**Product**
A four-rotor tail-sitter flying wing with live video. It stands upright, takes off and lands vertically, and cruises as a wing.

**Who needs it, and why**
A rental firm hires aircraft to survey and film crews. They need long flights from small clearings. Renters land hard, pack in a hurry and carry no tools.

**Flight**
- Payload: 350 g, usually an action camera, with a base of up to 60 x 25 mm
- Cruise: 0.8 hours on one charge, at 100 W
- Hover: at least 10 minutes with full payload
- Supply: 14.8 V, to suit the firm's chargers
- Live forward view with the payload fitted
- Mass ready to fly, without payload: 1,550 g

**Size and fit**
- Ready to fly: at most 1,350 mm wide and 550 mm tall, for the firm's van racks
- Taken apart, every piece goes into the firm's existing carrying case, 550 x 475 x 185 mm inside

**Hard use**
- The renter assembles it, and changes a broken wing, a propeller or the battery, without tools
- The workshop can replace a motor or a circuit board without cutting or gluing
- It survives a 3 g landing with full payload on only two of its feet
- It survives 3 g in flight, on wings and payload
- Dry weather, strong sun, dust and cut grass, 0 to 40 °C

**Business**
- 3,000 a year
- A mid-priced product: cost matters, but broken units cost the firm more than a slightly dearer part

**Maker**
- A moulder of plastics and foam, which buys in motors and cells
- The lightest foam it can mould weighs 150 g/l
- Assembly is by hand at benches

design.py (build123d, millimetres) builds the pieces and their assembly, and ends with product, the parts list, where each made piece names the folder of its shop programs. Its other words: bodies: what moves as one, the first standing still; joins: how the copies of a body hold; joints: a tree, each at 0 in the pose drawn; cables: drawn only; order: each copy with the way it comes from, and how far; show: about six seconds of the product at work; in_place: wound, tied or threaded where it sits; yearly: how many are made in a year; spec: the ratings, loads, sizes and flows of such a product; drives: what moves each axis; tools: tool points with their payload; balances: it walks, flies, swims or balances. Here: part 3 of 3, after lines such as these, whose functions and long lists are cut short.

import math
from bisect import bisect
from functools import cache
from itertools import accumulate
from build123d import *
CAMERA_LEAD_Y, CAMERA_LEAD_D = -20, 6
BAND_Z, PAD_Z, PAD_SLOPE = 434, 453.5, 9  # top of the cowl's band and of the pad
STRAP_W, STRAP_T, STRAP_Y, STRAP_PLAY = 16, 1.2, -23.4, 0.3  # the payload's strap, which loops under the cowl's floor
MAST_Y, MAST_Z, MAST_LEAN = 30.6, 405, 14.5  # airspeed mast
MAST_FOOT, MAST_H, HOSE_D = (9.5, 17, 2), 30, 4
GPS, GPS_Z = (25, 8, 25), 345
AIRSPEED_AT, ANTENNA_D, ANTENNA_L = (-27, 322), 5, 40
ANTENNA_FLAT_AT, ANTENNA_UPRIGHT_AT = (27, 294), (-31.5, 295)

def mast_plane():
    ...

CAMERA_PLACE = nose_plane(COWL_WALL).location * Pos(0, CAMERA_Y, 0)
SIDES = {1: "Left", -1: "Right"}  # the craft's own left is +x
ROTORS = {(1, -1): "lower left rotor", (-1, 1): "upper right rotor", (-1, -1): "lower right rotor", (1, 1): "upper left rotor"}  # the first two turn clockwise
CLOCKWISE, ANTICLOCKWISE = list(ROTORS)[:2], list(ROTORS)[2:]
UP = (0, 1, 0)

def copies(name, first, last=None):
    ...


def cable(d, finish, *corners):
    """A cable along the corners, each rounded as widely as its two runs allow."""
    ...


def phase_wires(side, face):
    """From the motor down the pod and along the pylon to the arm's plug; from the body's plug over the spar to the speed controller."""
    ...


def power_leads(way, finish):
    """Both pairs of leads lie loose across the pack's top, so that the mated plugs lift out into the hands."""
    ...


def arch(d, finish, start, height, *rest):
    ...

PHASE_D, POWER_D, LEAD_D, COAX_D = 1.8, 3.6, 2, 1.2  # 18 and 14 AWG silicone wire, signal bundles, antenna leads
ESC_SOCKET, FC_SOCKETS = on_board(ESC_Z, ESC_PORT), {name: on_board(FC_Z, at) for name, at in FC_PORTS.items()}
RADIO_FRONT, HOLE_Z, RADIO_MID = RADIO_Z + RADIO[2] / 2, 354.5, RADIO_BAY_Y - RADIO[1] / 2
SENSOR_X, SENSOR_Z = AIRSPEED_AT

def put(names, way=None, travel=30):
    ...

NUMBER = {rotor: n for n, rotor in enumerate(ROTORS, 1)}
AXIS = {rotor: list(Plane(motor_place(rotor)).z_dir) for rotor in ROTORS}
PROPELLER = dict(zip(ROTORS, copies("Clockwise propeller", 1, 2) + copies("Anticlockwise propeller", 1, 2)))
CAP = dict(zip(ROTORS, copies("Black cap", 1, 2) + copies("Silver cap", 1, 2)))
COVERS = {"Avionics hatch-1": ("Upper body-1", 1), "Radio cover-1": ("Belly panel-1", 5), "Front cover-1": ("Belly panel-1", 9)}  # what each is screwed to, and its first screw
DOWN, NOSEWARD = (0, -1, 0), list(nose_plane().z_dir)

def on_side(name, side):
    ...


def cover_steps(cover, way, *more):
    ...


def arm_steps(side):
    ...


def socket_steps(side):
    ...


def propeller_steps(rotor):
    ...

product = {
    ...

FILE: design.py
    "joins": [
        # Foam takes contact adhesive on sanded faces; tubes and plugs are set in their rims with epoxy.
        ["Belly panel-1", "Upper body-1", "glue"], ["Main spar-1", "Upper body-1", "glue"], ["Airspeed mast-1", "Upper body-1", "glue"],
        *[join for n, hand in enumerate(SIDES.values(), 1) for join in (
            [f"{hand} socket-1", "Upper body-1", "glue"], [f"{hand} socket-1", "Main spar-1", "glue"], [f"{hand} wing-1", f"Wing spar-{n}", "overmould"], [f"{hand} root rib-1", f"{hand} wing-1", "glue"],
            [f"{hand} root rib-1", f"Wing spar-{n}", "glue"], [f"{hand} inboard shell-1", f"{hand} socket-1", "snap"], [f"{hand} root rib-1", f"{hand} outboard shell-1", "snap"])],
        *[[name, f"{hand} socket-1", "glue"] for side, hand in SIDES.items() for name in on_side("Body plug", side)],
        *[[name, f"{hand} outboard shell-1", "clamp"] for side, hand in SIDES.items() for name in on_side("Motor mount", side)],
        *[join for rotor, n in NUMBER.items() for join in ([CAP[rotor], PROPELLER[rotor], "press"], [f"Board plug-{n}", "Speed controller-1", "solder"], [f"Harness plug-{n}", f"Board plug-{n}", "press"])],
        *[join for cover, (under, first) in COVERS.items() for n in range(first, first + 4) for join in ([f"Anchor-{n}", under, "glue"], [f"Screw cup-{n}", cover, "glue"])],
        # Radio, airspeed sensor, antennas, ballast, satellite receiver and camera are stuck down with double-sided tape, and peel off to be changed
        *[[name, "Belly panel-1", "glue"] for name in (*copies("Anchor", 13, 16), "Board tray-1", "Radio-1", "Airspeed sensor-1", "Battery tape-1", *copies("Antenna", 1, 2), *copies("Ballast", 1, 3))],
        *[join for n in range(1, 5) for join in ([f"Body magnet-{n}", "Upper body-1", "glue"], [f"Cover magnet-{n}", "Battery cover-1", "glue"], [f"Cover magnet-{n}", f"Body magnet-{n}", "magnet"], [f"Grommet-{n}", "Flight controller-1", "snap"])],
        ["Satellite receiver-1", "Avionics hatch-1", "glue"], ["Nose pad-1", "Nose cowl-1", "press"], ["Camera-1", "Nose cowl-1", "glue"],
        *[[name, "Payload strap-1", "tie"] for name in ("Nose cowl-1", *copies("Trim weight", 1, 2))],
        ["Battery-1", "Battery tape-1", "glue"],  # hook and loop, from which the pack peels
        ["Heat sink-1", "Speed controller-1", "glue"],  # with an adhesive that conducts heat but no current
        ["Battery plug-1", "Power plug-1", "press"],  # held by their sprung contacts; the pair lies on its ledge, under the cover
    ],
    # Rails: 14.8 V from the battery through the XT60, which is the isolator, to the speed controller's four bridges. They chop it, so the pack gives 22 A in hover (9.3 A in each motor at 58% duty).
    # Each bridge's processor reads the common shunt and holds the pack to 60 A, and caps its duty by the rotor's speed at 18 A in the motor. The board loses 3.5 W in hover, and its heat sink holds it to 23 K over the bay's air.
    # 5 V, 0.7 A at most, from the speed controller's converter, and 14.8 V, 0.4 A, behind a 1 A fuse, through the eight-core lead to the flight controller, which makes its own 3.3 V, 0.1 A.
    # Each motor: three 18 AWG wires from its bridge through an MR30 pair on the board and another at the arm's root. The rotors have no encoders or brakes; disarming by radio stops them.
    # Radio: 14.8 V and serial data from the flight controller, and it feeds the camera. Satellite receiver and airspeed sensor: 5 V and data from the flight controller.
    "cables": [
        *[wire for rotor in ROTORS for wire in phase_wires(*rotor)], *power_leads(1, "red silicone"), *power_leads(-1, "black silicone"),
        arch(LEAD_D + 0.4, "white PVC", ESC_SOCKET, 17, (FC_SOCKETS["motors"][0], 17, FC_SOCKETS["motors"][2]), FC_SOCKETS["motors"]),
        arch(LEAD_D, "yellow PVC", start := FC_SOCKETS["satellites"], 13.5, (start[0], 13.5, 305), (start[0], 25.5, 305), (start[0], 25.5, GPS_Z - GPS[2] / 2)),
        arch(LEAD_D, "orange PVC", start := FC_SOCKETS["radio"], 16, (start[0] - 2, 16, HOLE_Z), (start[0] - 2, RADIO_MID, HOLE_Z), (start[0] - 2, RADIO_MID, RADIO_FRONT)),
        arch(LEAD_D - 0.4, "green PVC", FC_SOCKETS["airspeed"], 18.5, (-14, 18.5, SENSOR_Z), (-14, 9, SENSOR_Z - 4), (SENSOR_X + 4.5, 7, SENSOR_Z - 4)),
        cable(LEAD_D, "black PVC", start := CAMERA_PLACE.position, (0, start.Y + 0.5, 407), (0, (y := CAMERA_LEAD_Y) - 11, 403), (8, y - 12, 391), (-8, y - 8, 383), (-8, y + 1, 406), (7, y + 6, 406), (7, y + 4, 391), (0, y, 383), (0, y, RADIO_FRONT)),  # with a loop, so that the cowl comes off
        cable(COAX_D, "black PVC", (x := ANTENNA_FLAT_AT[0], -0.5, ANTENNA_FLAT_AT[1] + ANTENNA_L), (x, -0.5, 346), (19, 4, 353), (7, 4, 352), (7, -18, 352), (7, -18, RADIO_FRONT)),
        cable(COAX_D, "black PVC", (x := ANTENNA_UPRIGHT_AT[0], ANTENNA_L - 30, z := ANTENNA_UPRIGHT_AT[1]), (x, 14.5, z), (-20.5, 14.5, 300), (-20.5, 2, 340), (-19, 2, 352), (-6, 2, 352), (-6, -18, 352), (-6, -18, RADIO_FRONT)),
        cable(HOSE_D, "clear silicone", mast_plane().from_local_coords((0, 0, 6)), (0, 12.5, MAST_Z - 4.7), (0, 12.5, 372), (SENSOR_X + 1.5, 8, 347), (SENSOR_X + 1.5, 8, SENSOR_Z + 8)),
    ],
    # All leads are soldered on the bench: each motor's to its plug once they are through the mount, each harness once it is through its socket's windows, and the XT60's to the speed controller.
    # The harness's plugs pass over the spar one at a time, and it is laid in its way before the belly panel is glued.
    # The outer wings are moulded round their tubes, not slid on, and the strap goes through the cowl before that is screwed on
    "order": [
        put(["Upper body-1"]), put(copies("Anchor", 1, 4) + copies("Body magnet", 1, 4), UP), put(["Main spar-1"], DOWN), *socket_steps(1), *socket_steps(-1),
        {"group": "belly", "steps": [put(["Belly panel-1"]), put(copies("Anchor", 5, 12), DOWN), put(copies("Anchor", 13, 16), NOSEWARD)]}, put(["@belly"], DOWN, 60),
        put(["Board tray-1", "Power plug-1", "Battery tape-1", "Airspeed sensor-1", *copies("Antenna", 1, 2), *copies("Ballast", 1, 3)], UP, 80),
        {"group": "power stage", "steps": [put(["Speed controller-1"]), put(copies("Board plug", 1, 4), UP), put(["Heat sink-1"], DOWN)]}, put(["@power stage"], UP, 50), put(copies("Board screw", 1, 4) + copies("Harness plug", 1, 4), UP, 50),
        {"group": "autopilot", "steps": [put(["Flight controller-1"]), put(copies("Grommet", 1, 4), UP, 10)]}, put(["@autopilot"], UP, 50), put(copies("Grommet screw", 1, 4), UP, 50),
        put(["Airspeed mast-1"], list(mast_plane().z_dir)), put(["Radio-1"], DOWN, 50),
        *cover_steps("Radio cover-1", DOWN), *cover_steps("Front cover-1", DOWN),
        put(["Nose cowl-1"], NOSEWARD), put(copies("Cowl screw", 1, 4), NOSEWARD, 50), put(["Camera-1"], (0, 0, 1), 60), put(["Nose pad-1"], (0, 0, 1), 60),
        *[put([name], (0, 0, 1), 60) for name in copies("Trim weight", 1, 2)], {"put": ["Payload strap-1"], "in_place": "threaded"},
        *cover_steps("Avionics hatch-1", UP, put(["Satellite receiver-1"], DOWN)),
        *arm_steps(1), *arm_steps(-1),
        *[step for rotor in ROTORS for step in propeller_steps(rotor)],
        put(["Battery-1"], UP, 70), {"put": ["Battery plug-1"], "path": [[-9, 0, 0], [0, 60, 0]]},
        {"group": "lid", "steps": [put(["Battery cover-1"]), put(copies("Cover magnet", 1, 4), DOWN)]}, put(["@lid"], UP, 50),
    ],
    "show": [{"move": {name: (-1 if rotor in CLOCKWISE else 1) * turns[n] * 360 for n, (rotor, name) in enumerate(ROTORS.items())}, "seconds": seconds, "steady": True}
             for turns, seconds in (((1, 1, 0, 0), 1), ((2, 2, 1, 1), 1), ((6, 6, 5, 5), 2), ((10, 12, 9, 11), 2))],
    # Power and hours are those of cruise. The loads: full thrust, a landing at 3 g on two feet, and 3 g on an outer wing and on the payload.
    "spec": {"grams": 1550, "size": [1190, None, 480], "volts": 14.8, "watts": 100, "run_hours": 0.8,
             "loads": [{"on": "Motor base-1", "newtons": 10, "way": AXIS[CLOCKWISE[0]]}, {"on": "Foot-1", "newtons": 32, "way": [0, 0, 1]},
                       {"on": "Left wing-1", "newtons": 16, "way": [0, 1, 0], "at": [400, 0, 205]}, {"on": "Nose cowl-1", "newtons": 10, "way": [0, -1, 0], "at": [0, STRAP_Y, PAD_Z]}]},
}
